Subject: enclosed linear stage, 250 mm stroke

Hello,

We supply motion units to builders of small assembly and handling machines, who bolt them into their own frames. They are asking for an enclosed linear stage that keeps dust and small chips out. We can sell 1,500 a year.

It lies flat and carries 40 kg over a 250 mm stroke at up to 500 mm/s. It pushes with 674 N continuously and 2,020 N at peak, up to 25 mm above the load face. It must return to a position within 0.02 mm. Machines run two shifts at 5 to 40 °C, and we want ten million double strokes before an overhaul. If the control fails, a full load arriving at full speed must stop without damage.

The body is 80 mm wide. Over everything, sockets included, we allow 95 mm width, 85 mm height and 700 mm length. Mass must stay under 6.5 kg, so that one person can fit it.

The frames have M5 threads in two rows 66 mm apart, at 0, 100, 200, 300 and 350 mm. Tools fix with four M6 screws on 75 x 64 mm and two 5 mm dowels 64 mm apart. Builders add their own limit sensors anywhere along either side, on M3 square nuts (DIN 562).

The motor is the 220 V, 400 W servo that we already stock: 60 mm flange, 50 mm pilot, four M5 screws on a 70 mm circle, 14 x 30 mm shaft, 93.5 mm long behind its face. It gives 1.27 N m rated and 3.82 N m peak at 3,000 rpm, and keeps its position through a power cut.

Works cost with the motor should stay below 600 euros. Yours is a machining and assembly shop, so please keep tooling for the whole product under 60,000 euros. Two fitters must keep up with the volume.

Regards

## Design

**What the loads come to**

Peak thrust enters at the screw and leaves at the tool. With the screw axis 41.5 mm above the mounting face and the load face at 76 mm, a push 25 mm higher gives 2,020 N x 59.5 mm = 120 N m of pitch on the guide. The 400 N payload is small beside that. The hard case is a runaway: 41 kg at 0.5 m/s carries 5.1 J, and the screw, coupling and rotor, about 5 x 10⁻⁵ kg m² at 314 rad/s, add 2.5 J, with the motor perhaps still pushing.

**Decisions**

1. **Ball screw, 16 mm, 10 mm lead.** At 3,000 rpm it gives 500 mm/s. It is ordered with 90% efficiency guaranteed, so 1.27 N m gives 718 N and 3.82 N m gives 2,160 N. A 5 mm lead would need 6,000 rpm; a 20 mm lead would leave 359 N. A sliding screw at about 40% efficiency would give only 319 N. At 85% efficiency, 678 N would leave 4 N for friction, but the guide alone takes about (400 + 2 x 800) x 0.003 = 6 N, as the push pitches it by 40 N m over some 50 mm. At 90%, 718 - 674 - 6 = 38 N remain for the seals and thrust bearings. The thread allows it: with a lead angle of 10.7° and a friction of 0.01 it reaches tan 10.7° / tan 11.3° = 95% before the nut's own drag. The guarantee may raise the price. Over 414 mm, fixed at one end and supported at the other, the 13.5 mm root may run at up to 15.1 x 10⁷ x 13.5 / 414² = 11,900 rpm, 80% of its whirling speed, so whirling doesn't limit the speed.

2. **Motor in line.** Beside the body it would make the stage 140 mm wide, against 95 allowed. In line, the stage is 622 mm long.

3. **Guide rails inside the base walls.** Two bought size 15 guides with 34 mm blocks, either side of a 28 mm nut, need 96 mm. Instead, two 100Cr6 rails, 437 x 15 x 5 mm, lie in seats in an extruded 6063-T6 base. The seat lips are rolled over the rails' 30° bevels, then the rails' four raceways and both rail faces are ground in one holding. That makes the rails parallel without fitting work, and it saves the price of bought guides. A steel base of the same section would weigh 4.2 kg instead of 1.5 kg and break the mass limit.

4. **One steel slider, 76 mm long.** It is 16MnCr5, case-hardened at its raceways, with four circuits of 43 balls of 4 mm. I estimate about 700 N m of pitch capacity against the 120 N m needed. Its 37 mm neck passes between the side covers' flanges, 38.4 mm apart. The nut slides into the slider's bore, and an M30 x 1 ring at 30 N m clamps it with 30 / (0.2 x 0.030) = 5 kN, over twice peak thrust.

5. **Screw fixed at the motor end, floating at the far end.** Small servo bearings aren't meant for screw thrust, so a matched pair of 7201B bearings, 12 x 32 x 10 mm, takes it. A runaway with thrust still on loads the pair with 4.8 kN. With 0.3 kN of preload that is 5.1 x 0.26 = 1.3 kN of static load, against a rating of about 3.8 kN. A 7001 pair with 15° contact would see 5.1 x 0.46 = 2.3 kN against about 2.7 kN, too little margin for a stop without damage. The bearings stand 0.4 mm out of their seat, and a retainer clamps them with four M3 screws: 4 x 0.8 / (0.2 x 0.003) = 5.3 kN. From 20 to 40 °C the aluminium base outgrows the screw by about 0.1 mm, so the far 6000 bearing slides in its block. Both end blocks fit between the ground rail faces and stand on the milled floor, so the rails place the screw sideways and the floor sets its height.

6. **A steel strip closes the top.** Bellows would collect chips in their folds. A 50 x 0.1 mm strip of full-hard 301 lies on magnetic bands, and the carriage lifts it 8 mm over four rollers. At 40 mm bend radius the stress is 193,000 x 0.1 / 80 = 241 MPa; a 0.2 mm strip would see twice that.

7. **Stops in line with strong metal.** A steel post at each end of the slider meets a 20 x 15 mm polyurethane buffer 4 mm beyond the stroke. I estimate 3.9 kN for a coasting load and 9.7 kN with peak thrust still on, taken without screw losses as 3.82 x 2π / 0.010 = 2,400 N. The far block's two M5 screws hold only about 1.5 kN by friction (2 x 5 kN x 0.15), so two 5 mm dowels carry the force into the 6.5 mm floor: 9,700 / (2 x 5 x 6.5) = 149 MPa, under 6063-T6's yield of 170 MPa. But their shear, 9,700 / (2 x 19.6) = 247 MPa, is too much for the unhardened ISO 2338 pins drawn; hardened ISO 8734 pins must replace them.

8. **Motor mount in three piloted pieces.** Bearing plate, coupling housing and motor plate centre on round spigots with 0.03 mm play. The double-disc coupling is rated 6 N m against 3.82 N m. A window over it gives access to both clamp screws.

9. **T-slots in the side covers.** A 3.3 mm mouth and a 5.7 x 2.3 mm channel hold the sensor nuts. Pockets in the end cap let them in.

**How the pieces are made**

- Base and side covers: extruded, which gives grooves and T-slots without milling. Only the base's working faces are milled.
- Bearing plate, far block, coupling housing, motor plate, carriage top: 6061-T6, milled and anodised. Casting the four end pieces would take four dies from the tooling money, and their seats would still need milling.
- Rails and slider: milled soft, hardened, ground.
- Coupling cover, end cap, carriage cover (ABS), return blocks (PA6-GF30), return guides and strip guides (acetal): moulded, with draft on all but the small half-round return guides. These six moulds and two extrusion dies are what the tooling budget buys.
- Strip, strip clamps, bearing retainer: laser-cut, with no tool.
- Spacer, lock ring, stop posts, strip rollers: turned.
- Ball retainers: bent spring wire.
- Bought: servo, ball screw and nut, coupling, bearings, locknut, bearing clip, keys, guide balls, buffers, magnets, nipples, screws and dowels.

**Cables and grease**

Nothing electric moves with the carriage. Both cables plug into the fixed motor; the encoder's turn counter is backed by a battery in the drive's cable. A nipple on either side of the carriage feeds the nut and all four ball circuits.

**Assembly**

1. Fix the rails, grind them in the base, and ream the far block's dowel holes through block and floor together.
2. Load the slider with balls, close each row with its wire, and fit screw, nut, lock ring and stop posts.
3. Run the slider into the rails from the motor end.
4. Fit the bearing plate, spacer and locknut, then the far bearing and far block.
5. Fit the side covers, carriage top and strip guides.
6. Lay in the strip, snap on the carriage cover, run the full stroke, and only then clamp the strip, unstretched.
7. Fit the motor mount, coupling and motor; tighten the hubs through the window; close with the coupling cover and end cap.

For service, the strip comes out once the tool, the carriage cover and both strip clamps are off. Rails, base and slider stay together as a set.

**Check against the brief**

| Target | Verdict |
|---|---|
| 250 mm stroke, 500 mm/s | met: 250 + 2 x 4 mm between buffers; 3,000 rpm x 10 mm |
| 674 N / 2,020 N | not shown: 718 / 2,160 N at the guaranteed 90%, with 38 N of the continuous thrust left for seals and thrust bearings; their drag must be added up, then tested |
| 40 kg, push 25 mm above the load face | met by estimate: 120 of about 700 N m |
| Return within 0.02 mm | open: 5 K lengthen 330 mm of screw by 0.019 mm, and its order must yet limit the nut's play; ask the buyer what warming to allow for, then test |
| Ten million double strokes | not shown: work out the rated lives of screw, bearings and guide over 5,000 km; to be tested, the strip first |
| Dust and chips kept out | to be tested |
| 5 to 40 °C | screw free to grow; over 56 mm between the rail backs, aluminium slackens the guide by 0.013 mm at 40 °C and tightens it by 0.010 mm at 5 °C: choose the ball size for both; steel rails in aluminium to be tested |
| Runaway stop | open until buffers and dowels are changed; then to be tested |
| 80 mm body; 95 x 85 x 700 mm overall | met: 80 mm; 82.5 x 76 x 622 mm |
| Under 6.5 kg | met by estimate: about 5.8 kg |
| Frame, tool, sensor and motor interfaces | met: M5 rows at 66 mm, M6 on 75 x 64 mm, dowels at 64 mm, DIN 562 slots, 50 mm pilot, 70 mm circle; the carriage has no flag of its own for the sensors: ask whether builders fit one |
| Position kept through a power cut | met by the encoder, while its battery lasts |
| 600 euros, 60,000 euros tooling | not costed, quotes needed before release; served by extrusion, rails ground in place and milled end pieces |
| Two fitters | to be timed: about two hours a stage |

Weak spots that I accept: 172 guide balls are loaded by hand. A worn rail can't be changed alone. There is no brake, so the stage mustn't be mounted upright. Not accepted: a runaway with thrust still on puts about 630 N m on the guide, too near its estimated 700 N m; a longer, softer buffer must lower that.

design.py (build123d, millimetres) builds the pieces and their assembly, and ends with product, the parts list, where each made piece names the folder of its shop programs. Part 1 of 3:

FILE: design.py
"""Enclosed ball screw linear stage, 80 mm wide, 250 mm stroke, with an inline 60 mm servo."""
import math
from typing import NamedTuple

from build123d import *

# x runs from the motor end of the base to the far end; z = 0 is the mounting face.

PX, NX, PY, NY, UP, DOWN = (1, 0, 0), (-1, 0, 0), (0, 1, 0), (0, -1, 0), (0, 0, 1), (0, 0, -1)
SIDES = (-1, 1)
PITCH = {2: 0.4, 2.5: 0.45, 3: 0.5, 4: 0.7, 5: 0.8, 6: 1.0}
CLEAR = {3: 3.4, 4: 4.5, 5: 5.5}
COUNTERBORE = {4: 7.5, 5: 9.5}
LEAD_IN, BORE_LEAD_IN, EDGE_BREAK = 0.3, 0.5, 0.4
FIT_PLAY = 0.03  # comes off the diameter of spigots and sliding parts
REAM_STOCK, REAM_RUN_OUT = 0.2, 1.0
DOWEL_D, DOWEL_L, DOWEL_PRESS, DOWEL_PLAY = 4, 10, 0.02, 0.05
DRAFT = 0.6
SLOPE = math.tan(math.radians(DRAFT))


class Holes(NamedTuple):
    """Like holes: their mouths, the way they are drilled, their size and their depth at that size."""
    at: list
    way: tuple
    d: float
    depth: float
    kind: str = "drilled"  # or "tapped", "reamed", "flat"
    through: bool = False

    @property
    def drill(self):
        return round(20 * (self.d - {"tapped": PITCH.get(self.d), "reamed": REAM_STOCK}.get(self.kind, 0))) / 20

    @property
    def drill_depth(self):
        run_out = {"tapped": 2 * PITCH.get(self.d, 0), "reamed": REAM_RUN_OUT}.get(self.kind, 0)
        return self.depth + (0 if self.through else run_out)


def both_sides(half):
    """A whole outline from the corners (u, v) or (u, v, radius) of its +u half."""
    return half + [(-c[0], *c[1:]) for c in reversed(half)]


def oblong(u, v, length, width, radius=0):
    return [(u + i * length / 2, v + j * width / 2, radius)[:3 if radius else 2] for i, j in ((-1, -1), (1, -1), (1, 1), (-1, 1))]


def square_of(x, half_y, half_z, z=0):
    return [(x, i * half_y, z + k * half_z) for i in SIDES for k in SIDES]


# ---------------------------------------------------------------- axis
AXIS_Z = 41.5
STROKE, OVERTRAVEL, SCREW_LEAD = 250, 4, 10
CARRIAGE_X = 200

# ---------------------------------------------------------------- ball guide
BALL_D, BALLS_PER_CIRCUIT = 4, 43  # picked in steps of 0.002 for a light preload; drawn just touching
ROW_Y, ROW_Z = 22.5, (19.25, 25.75)
# Gothic arcs: a ball takes 1480 N at the static limit of 4200 MPa, the carriage 700 N m in pitch.
# Peak thrust asks 70 N m at the pads (1950 MPa) and 120 N m on a tool 25 above them (2340 MPa).
RACE_R, CONTACT_ANGLE = 0.52 * BALL_D, 45
RACE_OFFSET = (RACE_R - BALL_D / 2) * math.sin(math.radians(CONTACT_ANGLE))  # of each flank's centre from the ball's, both ways
RACE_RELIEF_D, SLIDER_RELIEF_AT, RAIL_RELIEF_AT = 1, 1.9, 2.6  # the rail's relief is the way for the ball retainer
MOUTH_FLARE, MOUTH_L, CROWN, CROWN_L = 0.4, 0.7, 0.03, 4  # a funnel at each end of a raceway, then a crown that loads the ball by degrees
TURN_R, RETURN_D = 4.5, 4.4
TURN_Y = ROW_Y - TURN_R
RETURN_Y = ROW_Y - 2 * TURN_R
RAIL_Z = sum(ROW_Z) / 2
RAIL_L, RAIL_H, RAIL_T, RAIL_FACE_Y = 437, 15, 5, 23
RAIL_BACK_Y = RAIL_FACE_Y + RAIL_T
RAIL_BEVEL, RAIL_BEVEL_ANGLE = 2.4, 30  # the base's lips are rolled over these bevels and wedge the rail against the back of its seat


def rail_outline(front, play=0.0):
    """The rail's section, or its seat's, from y = front to its back; play comes off the height."""
    slope, knee, half = math.tan(math.radians(RAIL_BEVEL_ANGLE)), RAIL_FACE_Y + RAIL_BEVEL, (RAIL_H - play) / 2
    upper = [(front, RAIL_H / 2 - (knee - front) * slope), (knee - play / 2 / slope, half), (RAIL_BACK_Y, half)]
    return [(y, RAIL_Z + z) for y, z in upper] + [(y, RAIL_Z - z) for y, z in reversed(upper)]


def race_flank(length, crown=0.0):
    """Corners (x, radius) of a raceway's flank about its own centre."""
    end = length / 2
    crowned = [(end - MOUTH_L - CROWN_L, RACE_R)] if crown else []
    return both_sides(crowned + [(end - MOUTH_L, RACE_R + crown), (end, RACE_R + MOUTH_FLARE)])


def race_centre(y, z, inward, flank):
    return 0, y - inward * RACE_OFFSET, z - flank * RACE_OFFSET


# ---------------------------------------------------------------- base
BASE_L, BASE_HALF, LEDGE_Z, LEDGE_CHAMFER = 439, 40, 35, 1.5
FLANK_Y, DATUM_EDGE_Z = 39, 9.5
CHANNEL_Y, CHANNEL_R, FLOOR_Z, SOLE_RELIEF, SOLE_RELIEF_Y = 24.3, 1.5, 8, 1.5, 22
FURROW_AT, FURROW_W, FURROW_DEPTH = 8.9, 1.4, 0.5  # left by the rollers that close the lips
GROOVE_Y, GROOVE_Z = (25.5, 28.5), 33.5
MOUNT_Y, MOUNT_X = 33, [26 + step for step in (0, 100, 200, 300, 350)]
END_SCREW_Y, END_SCREW_Z = 34, (7.5, 28)


def channel_side(rolled):
    """One wall of the channel with its rail seat, from the ledge down. Each lip is the metal out of the furrow beside it."""
    if not rolled:
        return [(CHANNEL_Y, RAIL_Z + RAIL_H / 2), (RAIL_BACK_Y, RAIL_Z + RAIL_H / 2), (RAIL_BACK_Y, RAIL_Z - RAIL_H / 2), (CHANNEL_Y, RAIL_Z - RAIL_H / 2)]
    upper, lower = ([(CHANNEL_Y, z + FURROW_W / 2), (CHANNEL_Y + FURROW_DEPTH, z), (CHANNEL_Y, z - FURROW_W / 2)]
                    for z in (RAIL_Z + FURROW_AT, RAIL_Z - FURROW_AT))
    return upper + rail_outline(CHANNEL_Y) + lower


def base_outline(wall, stock=0.0):
    """The section round the given wall; stock is what the extrusion has on the soles, the datum edges and in the channel."""
    return both_sides([
        (SOLE_RELIEF_Y, SOLE_RELIEF), (SOLE_RELIEF_Y + SOLE_RELIEF + stock, -stock), (BASE_HALF + stock, -stock), (BASE_HALF + stock, DATUM_EDGE_Z - stock),
        (FLANK_Y, DATUM_EDGE_Z + BASE_HALF - FLANK_Y), (FLANK_Y, LEDGE_Z - LEDGE_CHAMFER), (FLANK_Y - LEDGE_CHAMFER, LEDGE_Z),
        (GROOVE_Y[1], LEDGE_Z), (GROOVE_Y[1], GROOVE_Z), (GROOVE_Y[0], GROOVE_Z), (GROOVE_Y[0], LEDGE_Z),
        (CHANNEL_Y - stock, LEDGE_Z), *wall, (CHANNEL_Y - stock, FLOOR_Z + stock, CHANNEL_R)])


def ear_points(x):
    return [(x, i * END_SCREW_Y, z) for i in SIDES for z in END_SCREW_Z]


# ---------------------------------------------------------------- side covers and sealing strip
SIDE_Y, SIDE_WALL, SIDE_TOP, SIDE_END_GAP = 28, 2, 62.3, 0.2
STRIP_Z, STRIP_W = 61.3, 50
STRIP_T, STRIP_HOLE_D = 0.1, 5  # the wide holes let its length be set by 1 at each clamp
FLANGE_Y, FLANGE_Z = 19.2, 58.6
BAND_Y, BAND_W, BAND_T = 22.2, 4, 1.2
SLOT_Z, SLOT_MOUTH, SLOT_W, SLOT_LIP, SLOT_BACK_Y, SLOT_WALL = 55.65, 3.3, 5.7, 1.2, 24.5, 1.5  # T-slot for DIN 562 M3 nuts
END_FIX_X, SIDE_SCREW_Z, SIDE_HOLE_D, CLAMP_SCREW_Y = 5, 43.5, 3.8, 16
CLAMP_L, CLAMP_W, CLAMP_T, CLAMP_R, CLAMP_GAP = 10, 48, 1.2, 2, 0.3
# The strip's way through the carriage bends it to 240 MPa, under half of what the full-hard strip endures
HUMP_RISE, HUMP_HALF, HUMP_R, HUMP_ANGLE = 8, 27.5, 40, 22
HUMP_RUN = HUMP_RISE / math.tan(math.radians(HUMP_ANGLE))
HUMP_TANGENT = HUMP_R * math.tan(math.radians(HUMP_ANGLE / 2))
SIDE_OUTLINE = [
    (SIDE_Y - SIDE_WALL, GROOVE_Z), (SIDE_Y, GROOVE_Z), (SIDE_Y, SLOT_Z - SLOT_MOUTH / 2), (SIDE_Y - SLOT_LIP, SLOT_Z - SLOT_MOUTH / 2),
    (SIDE_Y - SLOT_LIP, SLOT_Z - SLOT_W / 2), (SLOT_BACK_Y, SLOT_Z - SLOT_W / 2), (SLOT_BACK_Y, SLOT_Z + SLOT_W / 2),
    (SIDE_Y - SLOT_LIP, SLOT_Z + SLOT_W / 2), (SIDE_Y - SLOT_LIP, SLOT_Z + SLOT_MOUTH / 2), (SIDE_Y, SLOT_Z + SLOT_MOUTH / 2),
    (SIDE_Y, SIDE_TOP, 0.8), (STRIP_W / 2 + 0.3, SIDE_TOP, 0.4), (STRIP_W / 2 + 0.3, STRIP_Z),
    (BAND_Y + BAND_W / 2, STRIP_Z), (BAND_Y + BAND_W / 2, STRIP_Z - BAND_T), (BAND_Y - BAND_W / 2, STRIP_Z - BAND_T), (BAND_Y - BAND_W / 2, STRIP_Z),
    (FLANGE_Y, STRIP_Z, 0.4), (FLANGE_Y, FLANGE_Z, 0.4), (SLOT_BACK_Y - SLOT_WALL, FLANGE_Z, 0.6),
    (SLOT_BACK_Y - SLOT_WALL, SLOT_Z - SLOT_W / 2 - SLOT_WALL, 0.6), (SIDE_Y - SIDE_WALL, SLOT_Z - SLOT_W / 2 - SLOT_WALL, 0.6)]
CLAMP_OUTLINE = [(CLAMP_GAP, -CLAMP_W / 2, 0.6), (CLAMP_L, -CLAMP_W / 2, CLAMP_R), (CLAMP_L, CLAMP_W / 2, CLAMP_R), (CLAMP_GAP, CLAMP_W / 2, 0.6)]
STRIP_HOLES = [(x, i * CLAMP_SCREW_Y) for x in (END_FIX_X, BASE_L - END_FIX_X) for i in SIDES]
SIDE_HOLES = Holes([(i * (BASE_L / 2 - END_FIX_X), SIDE_Y, SIDE_SCREW_Z) for i in SIDES], NY, SIDE_HOLE_D, SIDE_WALL, through=True)

# ---------------------------------------------------------------- bearing plate
PLATE_T, PLATE_HALF, PLATE_TOP, PLATE_BOTTOM, PLATE_R, EAR_Z = 13.5, 32, 71.5, 0.2, 2, 35.5
BOSS_L, FIXED_BEARING, SHOULDER_D = 16, (12, 32, 10), 25  # the shoulder's bore also pilots the coupling housing
BEARING_PROUD = 0.4  # the pair stands out of its seat, so that the retainer clamps the outer rings
BEARING_WAY_D = 33.5  # a hollow across the foot lets the pair pass into its seat
THRUST_X = BOSS_L + BEARING_PROUD
FOOT_L, FOOT_Z, FLANGE_PLAY = 21, 26, 0.3  # the foot of each end block carries a buffer
PILOT_HALF = RAIL_FACE_Y - FIT_PLAY / 2  # each end block fits between the rails' ground faces and stands on the channel's floor
SPIGOT_L, SPIGOT_RELIEF = 2, 0.5
RETAINER_W, RETAINER_H, RETAINER_T, RETAINER_R, RETAINER_BORE = 44, 30, 4, 4, 22  # the strip guide stops short of it
RETAINER_SCREW_Y, RETAINER_SCREW_Z = 17, 9  # close round the outer rings, tightened crosswise to 0.8 N m
HOUSING_SCREW, EAR_SEAT = 12.5, 5.5
BUFFER_D, BUFFER_L, BUFFER_STUD_D, BUFFER_STUD, BUFFER_Z = 20, 15, 6, 10, 20
CLOCK_Z, CLOCK_DEPTH = 9, 6  # a dowel clocks each round spigot of the motor mount
PLATE_OUTLINE = both_sides([(BASE_HALF, PLATE_BOTTOM, 1), (BASE_HALF, EAR_Z, 1.5), (PLATE_HALF, EAR_Z, 2.6), (PLATE_HALF, PLATE_TOP, PLATE_R)])
# What reaches into the channel at each end and carries the side covers and the strip
BOSS_OUTLINE = both_sides([(PILOT_HALF, FLOOR_Z, 2.5), (PILOT_HALF, 35, 7), (SIDE_Y - SIDE_WALL, 39.5, 2),
                           (SIDE_Y - SIDE_WALL, 47.4, 2), (FLANGE_Y - FLANGE_PLAY, 54.5, 7), (FLANGE_Y - FLANGE_PLAY, STRIP_Z, 1)])


def cover_fixings(x):
    """Tapped holes for the side covers and a strip clamp."""
    return [Holes([(x, i * CLAMP_SCREW_Y, STRIP_Z) for i in SIDES], DOWN, 3, 7.5, "tapped"),
            *(Holes([(x, i * (SIDE_Y - SIDE_WALL), SIDE_SCREW_Z)], (0, -i, 0), 3, 7, "tapped") for i in SIDES)]


PLATE_RETAINER_HOLES = Holes(square_of(BOSS_L, RETAINER_SCREW_Y, RETAINER_SCREW_Z, AXIS_Z), NX, 3, 7.5, "tapped")
PLATE_BUFFER_HOLE = Holes([(FOOT_L, 0, BUFFER_Z)], NX, BUFFER_STUD_D, BUFFER_STUD + 2, "tapped")
PLATE_DOWEL_HOLE = Holes([(-PLATE_T, 0, CLOCK_Z)], PX, DOWEL_D, CLOCK_DEPTH, "reamed")
PLATE_EAR_HOLES = Holes(ear_points(0), NX, CLEAR[5], PLATE_T, through=True)
PLATE_EAR_SEATS = Holes(ear_points(-PLATE_T), PX, COUNTERBORE[5], EAR_SEAT, "flat")
PLATE_HOUSING_HOLES = Holes(square_of(-PLATE_T, HOUSING_SCREW, HOUSING_SCREW, AXIS_Z), PX, 4, 7, "tapped")  # end short of the bearing seat

# ---------------------------------------------------------------- far block (x = 0 at the end of the base)
FAR_WALL, FAR_BEARING, FAR_SCREW_X, FAR_SCREW_Y = 10, (10, 26, 8), -15.5, 16
FAR_DOWEL_D, FAR_DOWEL_L, FAR_DOWEL_X, FAR_DOWEL_Y = 5, 14, -14, 8  # two dowels, pressed in from below, lead the buffer's force into the floor
FAR_BEARING_X = BASE_L - FAR_WALL + 1
FAR_FOOT_HOLES = Holes([(FAR_SCREW_X, i * FAR_SCREW_Y, FOOT_Z) for i in SIDES], DOWN, CLEAR[5], FOOT_Z - FLOOR_Z, through=True)
FAR_DOWEL_HOLES = Holes([(FAR_DOWEL_X, i * FAR_DOWEL_Y, FLOOR_Z) for i in SIDES], UP, FAR_DOWEL_D - DOWEL_PRESS, FOOT_Z - FLOOR_Z, "reamed", True)
FAR_BUFFER_HOLE = PLATE_BUFFER_HOLE._replace(at=[(-FOOT_L, 0, BUFFER_Z)], way=PX)

BASE_MOUNT_HOLES = Holes([(x, i * MOUNT_Y, LEDGE_Z) for i in SIDES for x in MOUNT_X[::i]], DOWN, CLEAR[5], LEDGE_Z, through=True)
BASE_FLOOR_HOLES = Holes([(BASE_L + x, y, FLOOR_Z) for x, y, _ in FAR_FOOT_HOLES.at], DOWN, 5, FLOOR_Z - SOLE_RELIEF, "tapped", True)
BASE_DOWEL_HOLES = FAR_DOWEL_HOLES._replace(at=[(BASE_L + x, y, SOLE_RELIEF) for x, y, _ in FAR_DOWEL_HOLES.at], depth=FLOOR_Z - SOLE_RELIEF)
BASE_END_HOLES = [Holes(ear_points(0), PX, 5, 14, "tapped"), Holes(ear_points(BASE_L), NX, 4, 11, "tapped")]

# ---------------------------------------------------------------- coupling housing (x = 0 at the bearing plate)
HOUSING_L, HOUSING_BOTTOM, HOUSING_TOP, HOUSING_R = 48.5, 0.8, 67.9, 2
HOUSING_HALF, HOUSING_NOSE_HALF, HOUSING_STEP = 28.95, 28.6, 28.5
HOUSING_FLOOR, HOUSING_BORE, HOUSING_FLOOR_BORE, MOTOR_SPIGOT_D = 4.5, 44, 22, 48  # the screw heads on the floor stay clear of the coupling
WINDOW_X, WINDOW_L, WINDOW_W, POCKET_R = -28, 35, 34, 5.5
POCKET_L, POCKET_W, POCKET_TOP = 34, 48, 16.5
TIE_Y, TIE_Z, TIE_SEAT = 22, 18.5, 5.5
COVER_SCREW_Z = 34
HOUSING_FLOOR_HOLES = Holes(square_of(-HOUSING_FLOOR, HOUSING_SCREW, HOUSING_SCREW, AXIS_Z), PX, CLEAR[4], HOUSING_FLOOR, through=True)
HOUSING_TIE_HOLES = Holes(square_of(0, TIE_Y, TIE_Z, AXIS_Z), NX, CLEAR[4], HOUSING_L, through=True)
HOUSING_TIE_SEATS = Holes(HOUSING_TIE_HOLES.at, NX, COUNTERBORE[4], TIE_SEAT, "flat")
HOUSING_DOWEL_HOLES = [Holes([(x, 0, CLOCK_Z)], way, DOWEL_D + DOWEL_PLAY, DOWEL_L - CLOCK_DEPTH + 0.5, "reamed") for x, way in ((-HOUSING_L, PX), (0, NX))]
HOUSING_COVER_HOLES = [Holes([(-HOUSING_L / 2, i * HOUSING_HALF, COVER_SCREW_Z)], (0, -i, 0), 4, 10, "tapped", True) for i in SIDES]


def housing_outline(half):
    return both_sides([(half, HOUSING_BOTTOM, HOUSING_R), (half, HOUSING_TOP, HOUSING_R)])


# ---------------------------------------------------------------- motor plate; x = 0 at the motor's face
MOTOR_PLATE_T, MOTOR_PLATE_BOTTOM = 13, 0.5
MOTOR_X = -PLATE_T - HOUSING_L - MOTOR_PLATE_T
PILOT_D, PILOT_DEPTH, MOTOR_PCD = 50, 6.5, 70  # 60 mm servo face: pilot 50 H7, four M5 on a 70 circle
MOTOR_BOLT = MOTOR_PCD / 2 * math.sqrt(0.5)
MOTOR_PLATE_OUTLINE = both_sides([(PLATE_HALF, MOTOR_PLATE_BOTTOM, PLATE_R), (PLATE_HALF, PLATE_TOP, PLATE_R)])
MOTOR_HOLES = Holes(square_of(0, MOTOR_BOLT, MOTOR_BOLT, AXIS_Z), PX, 5, MOTOR_PLATE_T, "tapped", True)
MOTOR_TIE_HOLES = Holes(square_of(MOTOR_PLATE_T, TIE_Y, TIE_Z, AXIS_Z), NX, 4, 8.5, "tapped")
MOTOR_DOWEL_HOLE = PLATE_DOWEL_HOLE._replace(at=[(MOTOR_PLATE_T, 0, CLOCK_Z)], way=NX)

# ---------------------------------------------------------------- coupling cover and end cap
HOOD_GAP, HOOD_WALL, HOOD_HALF, HOOD_TOP, HOOD_BOTTOM = 0.3, 3, 32.25, 71.7, 0.3
HOOD_L = HOUSING_L - 2 * HOOD_GAP
HOOD_SCREW_Y = HOOD_HALF - SLOPE * HOOD_L / 2
CAP_T, CAP_WALL, CAP_HALF, CAP_TOP, CAP_EAR_Z, CAP_R = 14.5, 2, 28.3, 62.7, 36, 1.5
CAP_NOTCH_L, CAP_NOTCH_H, CAP_NOTCH_FLOOR = 6.5, 6, SLOT_Z - SLOT_W / 2 + 0.1  # a sensor nut laid in the pocket slides on into the T-slot
CAP_NOTCH_WALL, CAP_CORE_H = 1.5, 4
PRY_Z, PRY_H, PRY_DEPTH = 16, 11, 0.8  # a slot in the rim on each side
CAP_WELL_D, CAP_WELL_FLOOR, CAP_BOSS_D = 7.6, 3, 11.4

# ---------------------------------------------------------------- slider and ball nut (x = 0 at the carriage's middle)
SLIDER_L, SLIDER_HALF, SLIDER_BOTTOM, SLIDER_STEP_Z, NECK_HALF, SLIDER_TOP = 76, 22, 14.5, 31, 18.5, 60
NUT_D, NUT_L, SLIDER_CLEAR_D = 28, 45, 24
NUT_PIN_X, NUT_PIN_L, NUT_PIN_REACH, KEYWAY_DEPTH = -4, 6, 2, 2.2  # the pin clocks the nut by a keyway that is open at its leading end
# The lock ring, M30 x 1 at 30 N m, clamps the nut on its shoulder with 5 kN, 2.5 times the peak thrust.
RING_D, RING_PITCH, RING_L, RING_BORE, RING_SLOT_W, RING_SLOT_DEPTH = 30, 1, 8, 22, 4, 2.5
RING_THREAD = (SLIDER_L - NUT_L) / 2 + 2 * RING_PITCH
RING_TAP_HOLE = RING_THREAD + 2 * RING_PITCH
TOP_SCREW_X, TOP_SCREW_Y, GUIDE_SCREW_X, GUIDE_SCREW_Y = 18, 14.5, 34.3, 11.5
RETURN_SCREW_Y, RETURN_SCREW_Z, PEG_Y, PEG_Z, PEG_D, PEG_L, PEG_PLAY = 9, RAIL_Z, 8.5, 17, 2.5, 2, 0.15
POST_STUD_D, POST_STUD, POST_NECK_D, POST_FLATS, POST_HEAD, POST_RELIEF_D, POST_RELIEF_L = 5, 8, 9, 19, 6, 3.8, 1.5
BELLY_L, BELLY_W, BELLY_TOP, BELLY_R, ROOT_R = 54, 18, 24.5, 5.5, 1
GREASE_X, GREASE_Z, GREASE_D = -11.7, 66, 2.5
GREASE_Y, GREASE_MEET_Z, GREASE_PLUG_L = 16.4, 37, 3  # two ways pass the nut and graze all four return bores
GREASE_SIDES = [(GREASE_X, j * GREASE_Y) for j in SIDES]
SLIDER_TOP_HOLES = [
    Holes([(i * TOP_SCREW_X, j * TOP_SCREW_Y, SLIDER_TOP) for i in SIDES for j in SIDES], DOWN, 4, 7, "tapped"),
    Holes([(i * GUIDE_SCREW_X, j * GUIDE_SCREW_Y, SLIDER_TOP) for i in SIDES for j in SIDES], DOWN, 3, 5, "tapped"),
    Holes([(0, j * TOP_SCREW_Y, SLIDER_TOP) for j in SIDES], DOWN, 4, 5, "reamed"),
    Holes([(GREASE_X, 0, SLIDER_TOP)], DOWN, GREASE_D, 6),
    Holes([(x, y, SLIDER_TOP) for x, y in GREASE_SIDES], DOWN, GREASE_D, SLIDER_TOP - GREASE_MEET_Z + 0.5)]
GREASE_RISERS = Holes([(x, y, SLIDER_BOTTOM) for x, y in GREASE_SIDES], UP, GREASE_D, GREASE_MEET_Z - SLIDER_BOTTOM + 0.5)
GREASE_PLUG_HOLES = Holes(GREASE_RISERS.at, UP, 3, GREASE_PLUG_L + 0.8, "tapped")
NUT_PIN_HOLE = Holes([(NUT_PIN_X, 0, SLIDER_TOP)], DOWN, DOWEL_D - DOWEL_PRESS, SLIDER_TOP - AXIS_Z - NUT_D / 2 + 0.5, "reamed", True)


def slider_end_holes(end):
    """Return bores (met from both ends), screw holes, peg holes and the stop post's hole in one end face."""
    x, way = end * SLIDER_L / 2, (-end, 0, 0)
    return [Holes([(x, i * RETURN_Y, z) for i in SIDES for z in ROW_Z], way, RETURN_D, SLIDER_L / 2 + 0.5),
            Holes([(x, i * RETURN_SCREW_Y, RETURN_SCREW_Z) for i in SIDES], way, 3, 7.5, "tapped"),
            Holes([(x, i * PEG_Y, PEG_Z) for i in SIDES], way, PEG_D, PEG_L + 1),
            Holes([(x, 0, BUFFER_Z)], way, POST_STUD_D, (SLIDER_L - BELLY_L) / 2, "tapped", True)]


# return block (x = 0 on the slider's end face)
RETURN_HALF, RETURN_BOTTOM, RETURN_TOP, RETURN_WEB, RETURN_WALL, SCOOP_D = 22.7, 13, 30.5, 3.5, 2, 3
POD_R, POST_PLAY = TURN_R + RETURN_D / 2 + RETURN_WALL, 0.4
# A wire along each row keeps its balls in when the slider is off the rails. Its hooks lie round the return blocks, each in a vee.
WIRE_D, WIRE_R, WIRE_WRAP, WIRE_VEE = 0.6, 7, 135, 2
WIRE_X = POD_R - WIRE_R
DEFLECTOR_R, DEFLECTOR_L, DEFLECTOR_PLAY = 3.2, 12.2, 0.1
POST_L = (BASE_L - STROKE - SLIDER_L) / 2 - OVERTRAVEL - FOOT_L - BUFFER_L

# ---------------------------------------------------------------- carriage top and cover
PAD_Z, PAD_L, PAD_W, PAD_PITCH, PAD_Y, PAD_R = 76, 15.5, 11.5, 37.5, 32, 0.6
BAR_END, BAR_IN, BAR_OUT = PAD_PITCH + PAD_L / 2, PAD_Y - PAD_W / 2, PAD_Y + PAD_W / 2
WING_Z, BRIDGE_HALF, BRIDGE_Z, TOP_SEAT = 62.8, 23.5, 68.8, 4.3
LID_TOP, LID_BOTTOM, LID_WALL, LID_HALF, LID_FLAT, LID_STEP = 74.8, 61.8, 1.5, 39.7, 46.8, 1.2
NOSE_X, NOSE_HALF, NOSE_Z, NOSE_R, NOSE_GAP_HALF, NOSE_GAP_Z = 66.5, 34.8, 69.3, 3.5, 29, 63.6
BAR_TOP, PAD_PLAY, LID_EDGE_R = LID_TOP - LID_WALL, 0.2, 0.7
TAB_HALF, TAB_TOP, TAB_RECESS_Y, TAB_SLIT, PORT_L = 6.5, 70.3, 39.2, 1.5, 10
BARB, BARB_HALF, BARB_Z, CATCH_HALF, CATCH_W, CATCH_Z = 0.5, 5, 63.4, 7, 2, 63.65
PANEL_L, PANEL_W, PANEL_T = 88, 51, 0.5  # thickens the roof between the bars
KEEPER_X, KEEPER_T, KEEPER_HALF = 61.5, 1.1, 22
TOP_OUTLINE = both_sides([(BAR_END, -BAR_OUT, PAD_R), (BAR_END, -BAR_IN, PAD_R), (BRIDGE_HALF, -BAR_IN, 4.5),
                          (BRIDGE_HALF, BAR_IN, 4.5), (BAR_END, BAR_IN, PAD_R), (BAR_END, BAR_OUT, PAD_R)])
PADS = [(i * PAD_PITCH, j * PAD_Y) for j in SIDES for i in (-1, 0, 1)]
LOAD_HOLES = Holes([(x, y, PAD_Z) for x, y in PADS if x], DOWN, 6, PAD_Z - WING_Z, "tapped", True)  # load face: four M6 on 75 x 64
LOAD_DOWEL_HOLES = Holes([(x, y, PAD_Z) for x, y in PADS if not x], DOWN, 5, PAD_Z - WING_Z, "reamed", True)  # two 5 H7
TOP_SCREW_HOLES = Holes([(x, y, BRIDGE_Z) for x, y, _ in SLIDER_TOP_HOLES[0].at], DOWN, CLEAR[4], BRIDGE_Z - SLIDER_TOP, through=True)
TOP_SCREW_SEATS = Holes(TOP_SCREW_HOLES.at, DOWN, COUNTERBORE[4], TOP_SEAT, "flat")
TOP_UNDER_HOLES = [Holes(SLIDER_TOP_HOLES[2].at, UP, 4, 5.5, "reamed"),
                   Holes(SLIDER_TOP_HOLES[3].at + SLIDER_TOP_HOLES[4].at, UP, GREASE_D, GREASE_Z - SLIDER_TOP)]
NIPPLE_HOLES = [Holes([(GREASE_X, j * BAR_OUT, GREASE_Z)], (0, -j, 0), 4, 6, "tapped") for j in SIDES]

# ---------------------------------------------------------------- strip guide (x = 0 at the carriage's middle)
GUIDE_START, GUIDE_END, GUIDE_HALF, GUIDE_WALL, GUIDE_TOE_Z, GUIDE_SAG = 24, 61, 18, 2, 57, 0.6
CHEEK_T, RIB_T = 2.5, 2.2
ROLLER_D, ROLLER_BORE, ROLLER_L, ROLLER_PIN_D, ROLLER_PIN_L = 7, 3.1, 13.8, 3, 50  # the pin is shut in between the carriage top's bars
ROLLER_Z = STRIP_Z + HUMP_RISE - ROLLER_D / 2
GUIDE_RISER_X = SLIDER_L / 2 + 0.2
ROLLER_PIN_HOLE = Holes([(HUMP_HALF, -GUIDE_HALF, ROLLER_Z)], PY, ROLLER_PIN_D, 2 * GUIDE_HALF, through=True)
MAGNET_D, MAGNET_T, MAGNET_X, MAGNET_Y, MAGNET_SEAT_D, MAGNET_PRESS = 6, 3, 55.5, 8.3, 9, 0.1
MAGNET_ROOF = 0.9  # pressed in from below: their pull on the strip seats them under this roof
MAGNET_SEATS = [(MAGNET_X, j * MAGNET_Y, GUIDE_TOE_Z) for j in SIDES]

# ---------------------------------------------------------------- ball screw, locknut and coupling
SCREW_D, SCREW_GROOVE_D, SCREW_BALL_CIRCLE = 16, 3.3, 16.8
NUT_BORE, NUT_BALL_D, NUT_BALLS, NUT_BALL_STEP = 16.1, 3.175, 13, 0.67  # the loaded balls of each circuit and their step along the axis
NUT_CIRCUITS = [i * SCREW_LEAD * 4 / 3 for i in (-1, 0, 1)]
NUT_RETURN_L, NUT_RETURN_W, WIPER_D, WIPER_T = 14, 6, 22, 2
NUT_PORT_X, NUT_CHANNEL_DEPTH = -18, 1  # a channel leads the grease to a port in the idle groove, between the wiper and the first circuit
LOCKNUT_X, LOCKNUT_D, LOCKNUT_L, LOCKNUT_FLATS = -14.5, 21, 8, 19
SCREW_SEAT_D, SCREW_SEAT_X = 10, -23.5
FIXED_BEARING_X = THRUST_X - 2 * FIXED_BEARING[2]
SPACER_D, SPACER_BORE, SPACER_L = 17, 12.05, FIXED_BEARING_X - LOCKNUT_X
CLIP_GROOVE_D, CLIP_D, CLIP_T, CLIP_MOUTH, CLIP_LAND, FAR_JOURNAL_D = 8, 16, 1, 7, 2, 10.01  # the journal is m5
# Two disc packs, 10 apart, take 0.18 of offset; the motor mount's three pilots allow 0.08.
COUPLING_D, HUB_L, DISC_GAP, MIDDLE_L, MIDDLE_BORE, HUB_SCREW_Y, HUB_SCREW_Z = 34, 12, 3, 7, 16, 11, 4.5
SCREW_END_X = SCREW_SEAT_X - HUB_L
MIDDLE_X = SCREW_END_X - DISC_GAP - MIDDLE_L / 2
HUB_X = [MIDDLE_X - i * (MIDDLE_L / 2 + DISC_GAP + HUB_L / 2) for i in SIDES]  # on the screw, on the motor
SCREW_KEY, MOTOR_KEY = (3, 8), (5, 12)  # DIN 6885 A: width, length

# ---------------------------------------------------------------- servo motor; x = 0 at its face, on its axis
MOTOR_HALF, MOTOR_FLANGE, MOTOR_BODY, MOTOR_RELIEF, MOTOR_PILOT_L = 30, 7.5, 71.5, 19, 3
SHIELD_END, MOTOR_CAP_END, MOTOR_L, DOME_D = 76, 89.5, 93.5, 50
MOTOR_SHAFT_D, MOTOR_SHAFT_L = 14, 30
RECESS_DEPTH, NAMEPLATE = 0.3, oblong(-41.5, 0, 47, 30, 1)  # shallow seats for the labels, on top and on the socket side
HOT_LABEL = [(-38.5, 16.7, 1.2), (-21.5, 16.7, 1.2), (-30, 3.5, 1.2)]
NECK_BLEND_R = 3
STATOR_D, STATOR_BORE, STACK, END_TURN = 52, 30, (-57, -21), 5
# The stack is of insulated 0.35 laminations; each tooth carries 57 turns on a bobbin, and the phases meet in a star
TEETH, TOOTH_W, TOOTH_TIP, TIP_GAP, YOKE_T = 12, 4.5, 1, 2, 2.5
ROTOR_D, POLES, POLE_T, POLE_ARC = 24, 10, 2.5, 31  # N42SH magnets
FRONT_BEARING, FRONT_BEARING_X, REAR_BEARING_X = (15, 35, 11), -14, -74
FRONT_RELIEF_D, FRONT_RELIEF = 31, 1  # the frame's shoulder meets the outer ring alone
ENCODER_DISC_X, ENCODER_BOARD_X, ENCODER_BOARD_D, ENCODER_POST_R, ENCODER_STUB_D = -82, -85, 38, 16, 6
MOTOR_CAP_SCREWS, MOTOR_CAP_SEAT = [(16, 26.5), (-26.5, 16), (-16, -26.5), (26.5, -16)], -85
POWER_X, POWER_L, POWER_H, POWER_PLATE, POWER_NOSE = -59.5, 22.5, 30, 2.5, 6.2
POWER_SCREWS = [(POWER_X + i * 8.5, k * 11.5) for i in SIDES for k in SIDES]
POWER_PINS = [(POWER_X - 3.3, z) for z in (-4.5, -1.5, 1.5, 4.5)]
SIGNAL_X, SIGNAL_Z, SIGNAL_L, SIGNAL_H, SIGNAL_Y, SIGNAL_NOSE = -89.5, -12.3, 13.6, 20, 39.5, 3
SOCKET_INSERTS = [place for k in SIDES for place in (
    (POWER_X, -MOTOR_HALF - POWER_PLATE, k * 12.3), (SIGNAL_X, -SIGNAL_Y, SIGNAL_Z + k * 8.2))]  # for the plugs' screws
SIGNAL_PINS = [(SIGNAL_X + i, SIGNAL_Z + k * 2.4) for i in SIDES for k in (-1, 0, 1)]

ON_END = (Align.CENTER, Align.CENTER, Align.MIN)
SUNK = (Align.CENTER, Align.CENTER, Align.MAX)


# ================================================================ shared features
def section(corners, plane=Plane.YZ):
    """A sketch through corners (u, v) or (u, v, radius)."""
    with BuildSketch(plane) as sketch:
        Polygon(*[c[:2] for c in corners], align=None)
        for u, v, radius in (c for c in corners if len(c) == 3):
            fillet(sketch.vertices().sort_by_distance((u, v, 0))[0], radius)
    return sketch.sketch


def entering(point, way):
    """A place whose -z runs along way: a hole's mouth, a screw's seat."""
    return Plane(origin=point, z_dir=-Vector(way)).location


def bore(points, way, d, depth, lead_in=0.0):
    with Locations(*[entering(p, way) for p in points]):
        Cylinder(d / 2, depth, align=SUNK, mode=Mode.SUBTRACT)
        if lead_in:
            Cone(d / 2, d / 2 + lead_in, lead_in, align=SUNK, mode=Mode.SUBTRACT)


def drill(*groups):
    for holes in groups:
        bore(holes.at, holes.way, holes.d, holes.depth, LEAD_IN * (holes.kind != "drilled"))
        if holes.drill_depth > holes.depth:
            bore(holes.at, holes.way, holes.drill, holes.drill_depth)


def spigot(point, way, d, length, lead_in=BORE_LEAD_IN):
    with Locations(entering(point, -Vector(way))):
        Cylinder(d / 2, length - lead_in, align=ON_END)
        with Locations((0, 0, length - lead_in)):
            Cone(d / 2, d / 2 - lead_in, lead_in, align=ON_END)


def raceways(length, y, inward, relief_at, crown=0.0):
    """Both gothic raceways for the balls at y, cut toward +y or -y, each with a relief at its root."""
    flank_outline = race_flank(length, crown)
    half = len(flank_outline) // 2
    flank_outline = flank_outline[:half] + [(length / 2, 0), (-length / 2, 0)] + flank_outline[half:]
    for z in ROW_Z:
        for flank in SIDES:
            centre = race_centre(y, z, inward, flank)
            profile = section(flank_outline, Plane(centre, PX, (0, 0, inward)))
            revolve(profile, Axis(centre, (inward * flank, 0, 0)), 90, mode=Mode.SUBTRACT)
    with BuildSketch(Plane.YZ) as reliefs:
        with Locations(*[(y + inward * relief_at / 2, z) for z in ROW_Z]):
            SlotCenterToCenter(relief_at, RACE_RELIEF_D)
    extrude(reliefs.sketch, length / 2, both=True, mode=Mode.SUBTRACT)


def rim_at(part, x):
    """The outer edges of the largest face across the axis at x."""
    return part.faces().filter_by(Axis.X).filter_by_position(Axis.X, x - 0.01, x + 0.01).sort_by(SortBy.AREA)[-1].outer_wire().edges()


def turned(profile, axis=Axis.X, mode=Mode.ADD):
    """Revolves (x, radius) corners about X, or (radius, z) corners about Z."""
    revolve(section(profile, Plane.XZ), axis, mode=mode)


# ================================================================ body
def make_base(rolled=True):
    with BuildPart() as base:
        extrude(section(base_outline(channel_side(rolled))), BASE_L)
        drill(BASE_MOUNT_HOLES, BASE_FLOOR_HOLES, BASE_DOWEL_HOLES, *BASE_END_HOLES)
    return base.part


def make_rail():
    with BuildPart() as rail:
        extrude(section(rail_outline(RAIL_FACE_Y, FIT_PLAY)), RAIL_L / 2, both=True)
        chamfer(rail.edges().filter_by(Axis.X).group_by(Axis.Y)[-1], EDGE_BREAK)
        raceways(RAIL_L, ROW_Y, 1, RAIL_RELIEF_AT)
    return rail.part


def make_side_cover():
    with BuildPart() as cover:
        extrude(section(SIDE_OUTLINE), BASE_L / 2 - SIDE_END_GAP, both=True)
        drill(SIDE_HOLES)
    return cover.part


def make_sealing_strip():
    """Flat when free; as fitted, it is lifted over the carriage's rollers."""
    crest, foot = HUMP_HALF + HUMP_TANGENT, HUMP_HALF + HUMP_TANGENT + HUMP_RUN
    shift = STRIP_T * math.tan(math.radians(HUMP_ANGLE / 2))

    def face(lift, out):
        z = STRIP_Z + lift
        half = [(crest + out, z + HUMP_RISE, HUMP_R + lift), (foot + out, z, HUMP_R + STRIP_T - lift)]
        hump = [(CARRIAGE_X - x, v, r) for x, v, r in reversed(half)] + [(CARRIAGE_X + x, v, r) for x, v, r in half]
        return [(SIDE_END_GAP, z), *hump, (BASE_L - SIDE_END_GAP, z)]

    with BuildPart() as strip:
        extrude(section(face(0, 0) + face(STRIP_T, shift)[::-1], Plane.XZ), STRIP_W / 2, both=True)
        bore([(x, y, STRIP_Z) for x, y in STRIP_HOLES], UP, STRIP_HOLE_D, STRIP_T)
    return strip.part


def make_strip_clamp():
    with BuildPart() as clamp:
        extrude(section(CLAMP_OUTLINE, Plane.XY), CLAMP_T)
        bore([(x, y, 0) for x, y in STRIP_HOLES[:2]], UP, CLEAR[3], CLAMP_T)
    return clamp.part


def make_bearing_plate():
    with BuildPart() as plate:
        extrude(section(PLATE_OUTLINE), -PLATE_T)
        chamfer(rim_at(plate, 0) + rim_at(plate, -PLATE_T), EDGE_BREAK)
        extrude(section(BOSS_OUTLINE), FOOT_L)
        chamfer(rim_at(plate, FOOT_L), BORE_LEAD_IN)
        with Locations((BOSS_L, 0, FOOT_Z)):
            Box(FOOT_L, 2 * BASE_HALF, STRIP_Z, align=(Align.MIN, Align.CENTER, Align.MIN), mode=Mode.SUBTRACT)
        bore([(FOOT_L, 0, AXIS_Z)], NX, BEARING_WAY_D, FOOT_L - BOSS_L)
        bore([(BOSS_L, 0, AXIS_Z)], NX, FIXED_BEARING[1], BOSS_L - FIXED_BEARING_X, BORE_LEAD_IN)
        bore([(-PLATE_T, 0, AXIS_Z)], PX, SHOULDER_D, PLATE_T + BOSS_L, BORE_LEAD_IN)
        drill(PLATE_RETAINER_HOLES, PLATE_BUFFER_HOLE, PLATE_EAR_HOLES, PLATE_EAR_SEATS, PLATE_HOUSING_HOLES, PLATE_DOWEL_HOLE, *cover_fixings(END_FIX_X))
    return plate.part


def make_bearing_retainer():
    with BuildPart() as retainer:
        with BuildSketch():
            RectangleRounded(RETAINER_W, RETAINER_H, RETAINER_R)
            Circle(RETAINER_BORE / 2, mode=Mode.SUBTRACT)
            with GridLocations(2 * RETAINER_SCREW_Y, 2 * RETAINER_SCREW_Z, 2, 2):
                Circle(CLEAR[3] / 2, mode=Mode.SUBTRACT)
        extrude(amount=RETAINER_T)
    return retainer.part


def make_bearing_spacer():
    with BuildPart() as spacer:
        Cylinder(SPACER_D / 2, SPACER_L, align=ON_END)
        Hole(SPACER_BORE / 2)
        chamfer(spacer.edges().filter_by(GeomType.CIRCLE), LEAD_IN)
    return spacer.part


def make_far_block():
    with BuildPart() as block:
        extrude(section(BOSS_OUTLINE), -FOOT_L)
        chamfer(rim_at(block, 0), EDGE_BREAK)
        chamfer(rim_at(block, -FOOT_L), BORE_LEAD_IN)
        with Locations((-FAR_WALL, 0, FOOT_Z)):
            Box(FOOT_L, 2 * BASE_HALF, STRIP_Z, align=(Align.MAX, Align.CENTER, Align.MIN), mode=Mode.SUBTRACT)
        bore([(-FAR_WALL, 0, AXIS_Z)], PX, FAR_BEARING[1], FAR_WALL, BORE_LEAD_IN)
        drill(FAR_FOOT_HOLES, FAR_DOWEL_HOLES, FAR_BUFFER_HOLE, *cover_fixings(-END_FIX_X))
    return block.part


def make_coupling_housing():
    with BuildPart() as housing:
        extrude(section(housing_outline(HOUSING_NOSE_HALF)), -HOUSING_L)
        extrude(section(housing_outline(HOUSING_HALF)), -HOUSING_STEP)
        spigot((0, 0, AXIS_Z), PX, SHOULDER_D - FIT_PLAY, SPIGOT_L)
        mouth = [(-HOUSING_L, 0, AXIS_Z)]
        bore(mouth, PX, MOTOR_SPIGOT_D, SPIGOT_L + SPIGOT_RELIEF, BORE_LEAD_IN)
        bore(mouth, PX, HOUSING_BORE, HOUSING_L - HOUSING_FLOOR)
        bore(mouth, PX, HOUSING_FLOOR_BORE, HOUSING_L + SPIGOT_L)
        extrude(section(oblong(WINDOW_X, 0, WINDOW_L, WINDOW_W, POCKET_R), Plane.XY.offset(AXIS_Z)), HOUSING_TOP, mode=Mode.SUBTRACT)
        extrude(section(oblong(-HOUSING_L / 2, 0, POCKET_L, POCKET_W, POCKET_R), Plane.XY), POCKET_TOP, mode=Mode.SUBTRACT)
        drill(HOUSING_FLOOR_HOLES, HOUSING_TIE_HOLES, HOUSING_TIE_SEATS, *HOUSING_DOWEL_HOLES, *HOUSING_COVER_HOLES)
    return housing.part


def make_motor_plate():
    with BuildPart() as plate:
        extrude(section(MOTOR_PLATE_OUTLINE), MOTOR_PLATE_T)
        chamfer(rim_at(plate, 0) + rim_at(plate, MOTOR_PLATE_T), EDGE_BREAK)
        spigot((MOTOR_PLATE_T, 0, AXIS_Z), PX, MOTOR_SPIGOT_D - FIT_PLAY, SPIGOT_L)
        bore([(0, 0, AXIS_Z)], PX, HOUSING_BORE, MOTOR_PLATE_T + SPIGOT_L)
        bore([(0, 0, AXIS_Z)], PX, PILOT_D, PILOT_DEPTH, BORE_LEAD_IN)
        drill(MOTOR_HOLES, MOTOR_TIE_HOLES, MOTOR_DOWEL_HOLE)
    return plate.part


# ================================================================ moulded covers
def hood_body(inset, bottom, length=HOOD_L):
    """The coupling cover's outer body, or what lies inset inside it; it tapers from x = 0 toward the motor."""
    outline = both_sides([(HOOD_HALF - inset, bottom), (HOOD_HALF - inset, HOOD_TOP - inset, max(PLATE_R + 0.3 - inset, 1))])
    with BuildPart() as body:
        extrude(section([(-c[0], *c[1:]) for c in outline], Plane((0, 0, 0), NY, NX)), length, taper=DRAFT)
    return body.part


def countersink(points, way, size, depth):
    """Seat and clearance hole for an ISO 10642 screw."""
    head, hole = 1.12 * size, CLEAR[size] / 2
    with Locations(*[entering(p, way) for p in points]):
        Cylinder(hole, depth, align=SUNK, mode=Mode.SUBTRACT)
        Cone(hole, head, head - hole, align=SUNK, mode=Mode.SUBTRACT)
        Cylinder(head, 0.5, align=ON_END, mode=Mode.SUBTRACT)


def make_coupling_cover():
    with BuildPart() as hood:
        add(hood_body(0, HOOD_BOTTOM))
        add(hood_body(HOOD_WALL, -HOOD_WALL), mode=Mode.SUBTRACT)
        for j in SIDES:
            countersink([(-HOOD_L / 2, j * (HOOD_SCREW_Y - 0.1), COVER_SCREW_Z)], (0, -j, 0), 4, HOOD_WALL + 0.5)
    return hood.part


def cap_body(inset, length):
    """The end cap's outer body, or what lies inset inside it."""
    radius = max(CAP_R - inset, 0.6)
    outline = both_sides([(BASE_HALF - inset, PLATE_BOTTOM + inset, radius), (BASE_HALF - inset, CAP_EAR_Z - inset, radius),
                          (CAP_HALF - inset, CAP_EAR_Z - inset, 1 + inset), (CAP_HALF - inset, CAP_TOP - inset, radius)])
    with BuildPart() as body:
        extrude(section(outline), length, taper=DRAFT)
    return body.part


def cap_room():
    """The hollow of the end cap, round its four screw wells."""
    depth = CAP_T - CAP_WALL
    with BuildPart() as room:
        add(cap_body(CAP_WALL, depth))
        for _, y, z in ear_points(0):
            out, up = math.copysign(CAP_BOSS_D / 2, y), math.copysign(CAP_BOSS_D / 2, z - sum(END_SCREW_Z) / 2)
            reach = 1 if up < 0 else 0.25  # the lower bosses fill their corners, the upper ones the ears
            boss = oblong(y + out, z + reach * up, 2 * CAP_BOSS_D, (1 + reach) * CAP_BOSS_D, CAP_BOSS_D / 2)
            extrude(section(boss, Plane.YZ.offset(depth)), -depth, taper=DRAFT, mode=Mode.SUBTRACT)
        fillet(rim_at(room, depth), CAP_WALL / 4)
        for j in SIDES:  # the walls round each nut pocket
            corner = oblong(j * (SLOT_BACK_Y - CAP_NOTCH_WALL + CAP_T / 2), CAP_NOTCH_FLOOR - CAP_NOTCH_WALL + CAP_T / 2, CAP_T, CAP_T, CAP_NOTCH_WALL)
            extrude(section(corner, Plane.YZ.offset(depth)), -depth, taper=DRAFT, mode=Mode.SUBTRACT)
    return room.part

def cap_notches():
    """The pockets where the sensor nuts enter the T-slots, cored out behind their end, and the pry slots."""
    middle, cored = CAP_NOTCH_FLOOR + CAP_NOTCH_H / 2, CAP_HALF - CAP_WALL - SLOT_BACK_Y
    with BuildPart() as notches:
        for j in SIDES:
            extrude(section(oblong(j * CAP_HALF, middle, 2 * (CAP_HALF - SLOT_BACK_Y), CAP_NOTCH_H)), CAP_NOTCH_L, taper=DRAFT)
            extrude(section(oblong(j * (SLOT_BACK_Y + cored / 2), middle, cored, CAP_CORE_H)), CAP_T - CAP_WALL, taper=DRAFT)
            extrude(section(oblong(j * BASE_HALF, PRY_Z, 1.5 * CAP_WALL, PRY_H)), PRY_DEPTH, taper=10)
    return notches.part


def make_end_cap():
    with BuildPart() as cap:
        add(cap_body(0, CAP_T))
        fillet(rim_at(cap, CAP_T), 0.8)
        add([cap_room(), cap_notches()], mode=Mode.SUBTRACT)
        well = CAP_T - CAP_WELL_FLOOR
        with Locations(*[entering(p, NX) for p in ear_points(CAP_T)]):
            Cone(CAP_WELL_D / 2, CAP_WELL_D / 2 + well * SLOPE, well, align=SUNK, mode=Mode.SUBTRACT)
        bore(ear_points(0), PX, CLEAR[4], CAP_WELL_FLOOR)
    return cap.part


def lid_body(inset, ceiling=None):
    """The carriage cover's outer body, or what lies inset inside it."""
    down = inset if ceiling is None else ceiling
    plan = both_sides([(LID_FLAT, inset - LID_HALF), (NOSE_X - inset, inset - NOSE_HALF, NOSE_R - inset),
                       (NOSE_X - inset, NOSE_HALF - inset, NOSE_R - inset), (LID_FLAT, LID_HALF - inset)])
    step = LID_FLAT - 0.8 * down
    side = both_sides([(NOSE_X + 1, LID_BOTTOM - 1), (NOSE_X + 1, NOSE_Z - down - 0.2),
                       (step + 0.2, LID_TOP - LID_STEP - down), (step, LID_TOP - down)])
    with BuildPart() as body:
        extrude(section(plan, Plane.XY.offset(LID_BOTTOM)), PAD_Z - LID_BOTTOM, taper=DRAFT)
        extrude(section(side, Plane.XZ), LID_HALF + 1, both=True, mode=Mode.INTERSECT)
    return body.part


def lid_notches():
    """What is open toward the lower rim: grease ports, the slits and recesses of the snap tabs, the strip's way in the noses."""
    rim = Plane.XY.offset(LID_BOTTOM)
    with BuildPart() as notches:
        for j in SIDES:
            wall, rise = j * (LID_HALF - LID_WALL / 2), TAB_TOP - LID_BOTTOM
            extrude(section(oblong(-TAB_HALF - PORT_L / 2, wall, PORT_L, 3 * LID_WALL), rim), rise, taper=1)
            extrude(section(oblong(TAB_HALF + TAB_SLIT / 2, wall, TAB_SLIT, 3 * LID_WALL), rim), rise, taper=1)
            extrude(section(oblong(0, j * (TAB_RECESS_Y + LID_WALL / 2), 2 * TAB_HALF + TAB_SLIT, LID_WALL), rim), rise, taper=DRAFT)
            extrude(section(oblong(j * (NOSE_X - LID_WALL / 2), 0, 3 * LID_WALL, 2 * NOSE_GAP_HALF), rim), NOSE_GAP_Z - LID_BOTTOM, taper=10)
    return notches.part


def make_carriage_cover():
    with BuildPart() as lid:
        add(lid_body(0))
        top = lid.faces().filter_by(lambda face: face.normal_at().Z > 0.9)
        fillet([edge for edge in top.edges() if abs(abs(edge.center().X) - LID_FLAT) > 0.5], LID_EDGE_R)
        add(lid_body(LID_WALL), mode=Mode.SUBTRACT)
        extrude(section(oblong(0, 0, PANEL_L, PANEL_W, 3), Plane.XY.offset(BAR_TOP)), -PANEL_T, taper=75)
        window_y = BAR_OUT + PAD_PLAY
        for j in SIDES:
            tab = [(TAB_RECESS_Y, LID_BOTTOM), (window_y, LID_BOTTOM), (BAR_OUT - BARB, BARB_Z - 0.3), (BAR_OUT - BARB, BARB_Z),
                   (window_y - 0.1, BARB_Z), (window_y, BAR_TOP), (TAB_RECESS_Y, BAR_TOP)]
            extrude(section([(j * y, z) for y, z in tab]), BARB_HALF, both=True)
            ceiling = NOSE_Z - LID_WALL / 2 + (NOSE_X - KEEPER_X) * (LID_TOP - LID_STEP - NOSE_Z) / (NOSE_X - LID_FLAT)
            keeper = section(oblong(j * KEEPER_X, 0, KEEPER_T, 2 * KEEPER_HALF), Plane.XY.offset(ceiling))
            extrude(keeper, LID_BOTTOM + 0.1 - ceiling, taper=DRAFT)
        add(lid_notches(), mode=Mode.SUBTRACT)
        for x, y in PADS:
            extrude(section(oblong(x, y, PAD_L + 2 * PAD_PLAY, PAD_W + 2 * PAD_PLAY, PAD_R), Plane.XY.offset(BAR_TOP)), LID_WALL, mode=Mode.SUBTRACT)
    return lid.part


# ================================================================ carriage
def make_slider():
    with BuildPart() as slider:
        outline = both_sides([(SLIDER_HALF, SLIDER_BOTTOM), (SLIDER_HALF, SLIDER_STEP_Z),
                              (NECK_HALF, SLIDER_STEP_Z, ROOT_R), (NECK_HALF, SLIDER_TOP)])
        extrude(section(outline), SLIDER_L / 2, both=True)
        mouth = [(-SLIDER_L / 2, 0, AXIS_Z)]
        bore(mouth, PX, RING_D, RING_THREAD, LEAD_IN)
        bore(mouth, PX, RING_D - RING_PITCH, RING_TAP_HOLE)
        bore(mouth, PX, NUT_D, (SLIDER_L + NUT_L) / 2)
        bore(mouth, PX, SLIDER_CLEAR_D, SLIDER_L)
        for j in SIDES:
            raceways(SLIDER_L, j * ROW_Y, -j, SLIDER_RELIEF_AT, CROWN)
        extrude(section(oblong(0, 0, BELLY_L, BELLY_W, BELLY_R), Plane.XY), BELLY_TOP, mode=Mode.SUBTRACT)
        fillet(slider.faces().filter_by(Axis.Z).filter_by_position(Axis.Z, BELLY_TOP - 0.01, BELLY_TOP + 0.01).edges(), ROOT_R)
        drill(*SLIDER_TOP_HOLES, GREASE_RISERS, GREASE_PLUG_HOLES, NUT_PIN_HOLE, *slider_end_holes(-1), *slider_end_holes(1))
        for end in SIDES:
            returns = slider_end_holes(end)[0]
            bore(returns.at, returns.way, RETURN_D, MOUTH_L, LEAD_IN)
    return slider.part


def make_lock_ring():
    with BuildPart() as ring:
        Cylinder(RING_D / 2, RING_L, align=ON_END)
        chamfer(ring.edges().filter_by(GeomType.CIRCLE), 0.7 * RING_PITCH)
        Hole(RING_BORE / 2)
        with Locations((0, 0, RING_L)):
            for turn in (0, 90):
                Box(RING_D + 1, RING_SLOT_W, RING_SLOT_DEPTH, rotation=(0, 0, turn), align=SUNK, mode=Mode.SUBTRACT)
    return ring.part


def make_stop_post():
    """Stands on the slider's steel, through the return block, and meets the buffer with its head."""
    corner = POST_FLATS / math.sqrt(3)
    with BuildPart() as post:
        turned([*shank(POST_STUD_D, POST_STUD), (POST_STUD_D / 2, -POST_RELIEF_L), (POST_RELIEF_D / 2, -POST_RELIEF_L), (POST_RELIEF_D / 2, 0),
                (POST_NECK_D / 2, 0), (POST_NECK_D / 2, POST_L - POST_HEAD, 0.4), (corner + 1, POST_L - POST_HEAD),
                (corner + 1, POST_L - (corner + 1 - POST_FLATS / 2) / 2), (POST_FLATS / 2 - 0.2, POST_L), (0, POST_L)], Axis.Z)
        with BuildSketch():
            RegularPolygon(corner, 6)
        extrude(amount=POST_L, both=True, mode=Mode.INTERSECT)
    return post.part


def make_ball_retainer():
    """Round the centre of a row's two turns, on the +y side."""
    half = SLIDER_L / 2 + WIRE_X
    with BuildPart() as retainer:
        with BuildLine() as path:
            Line((-half, WIRE_R), (half, WIRE_R))
            for end in SIDES:
                CenterArc((end * half, 0), WIRE_R, 90, -end * WIRE_WRAP)
        with BuildSketch(Plane.YZ):
            with Locations((WIRE_R, 0)):
                Circle(WIRE_D / 2)
        sweep(path=path.wire())
    return retainer.part


def return_ways():
    """The four turning channels of a return block and the seats of its two return guides."""
    r, half = RETURN_D / 2, DEFLECTOR_L / 2 + DEFLECTOR_PLAY
    with BuildPart() as ways:
        for j in SIDES:
            with BuildSketch(Plane.YZ):
                for z in ROW_Z:
                    with Locations((j * TURN_Y + TURN_R, z)):
                        Circle(r)
                        Rectangle(TURN_R, 2 * r, align=(Align.MAX, Align.CENTER))
                with Locations((j * TURN_Y, RAIL_Z)):
                    Rectangle(DEFLECTOR_R + DEFLECTOR_PLAY, 2 * half, align=(Align.MIN, Align.CENTER))
            revolve(axis=Axis((0, j * TURN_Y, 0), DOWN), revolution_arc=180)
    return ways.part


def make_return_block():
    with BuildPart() as block:
        extrude(section(both_sides([(RETURN_HALF, RETURN_BOTTOM, 1), (RETURN_HALF, RETURN_TOP, 1)])), POD_R + 1, taper=DRAFT)
        with Locations(*[entering((0, j * ROW_Y, z), NX) for j in SIDES for z in ROW_Z]):
            Cone(SCOOP_D / 2, SCOOP_D / 2 - POD_R * SLOPE, POD_R, align=ON_END)  # scoops the balls out of the rail
        with BuildSketch():
            Rectangle(2 * RETURN_WEB, 2 * TURN_Y)
            with Locations((0, TURN_Y), (0, -TURN_Y)):
                Circle(POD_R)
        extrude(amount=AXIS_Z, mode=Mode.INTERSECT)
        for z, d in ((AXIS_Z, RING_D + 1), (BUFFER_Z, POST_NECK_D + POST_PLAY)):
            with Locations(entering((0, 0, z), NX)):
                Cone(d / 2, d / 2 + POD_R * SLOPE, POD_R, align=ON_END, mode=Mode.SUBTRACT)
        add(return_ways(), mode=Mode.SUBTRACT)
        root = WIRE_R - WIRE_D / math.sqrt(2)
        for j in SIDES:
            spigot((0, j * PEG_Y, PEG_Z), NX, PEG_D - PEG_PLAY, PEG_L, LEAD_IN)
            for z in ROW_Z:
                vee = [(j * (TURN_Y + root), z), *[(j * (TURN_Y + root + WIRE_VEE), z + k * WIRE_VEE) for k in SIDES]]
                revolve(section(vee, Plane.YZ.offset(WIRE_X)), Axis((WIRE_X, j * TURN_Y, 0), (0, 0, -j)), WIRE_WRAP + 4, mode=Mode.SUBTRACT)
        seats = [(RETURN_WEB, j * RETURN_SCREW_Y, RETURN_SCREW_Z) for j in SIDES]
        countersink(seats, NX, 3, RETURN_WEB)
        with Locations(*[entering(p, NX) for p in seats]):
            Cone(1.12 * 3, 1.12 * 3 + POD_R * SLOPE, POD_R, align=ON_END, mode=Mode.SUBTRACT)
    return block.part


def make_return_guide():
    with BuildPart() as guide:
        with BuildSketch(Plane.YZ):
            Rectangle(DEFLECTOR_R, DEFLECTOR_L, align=(Align.MIN, Align.CENTER))
            with Locations(*[(TURN_R, z - RAIL_Z) for z in ROW_Z]):
                Circle(RETURN_D / 2, mode=Mode.SUBTRACT)
        revolve(axis=Axis((0, 0, 0), DOWN), revolution_arc=180)
    return guide.part
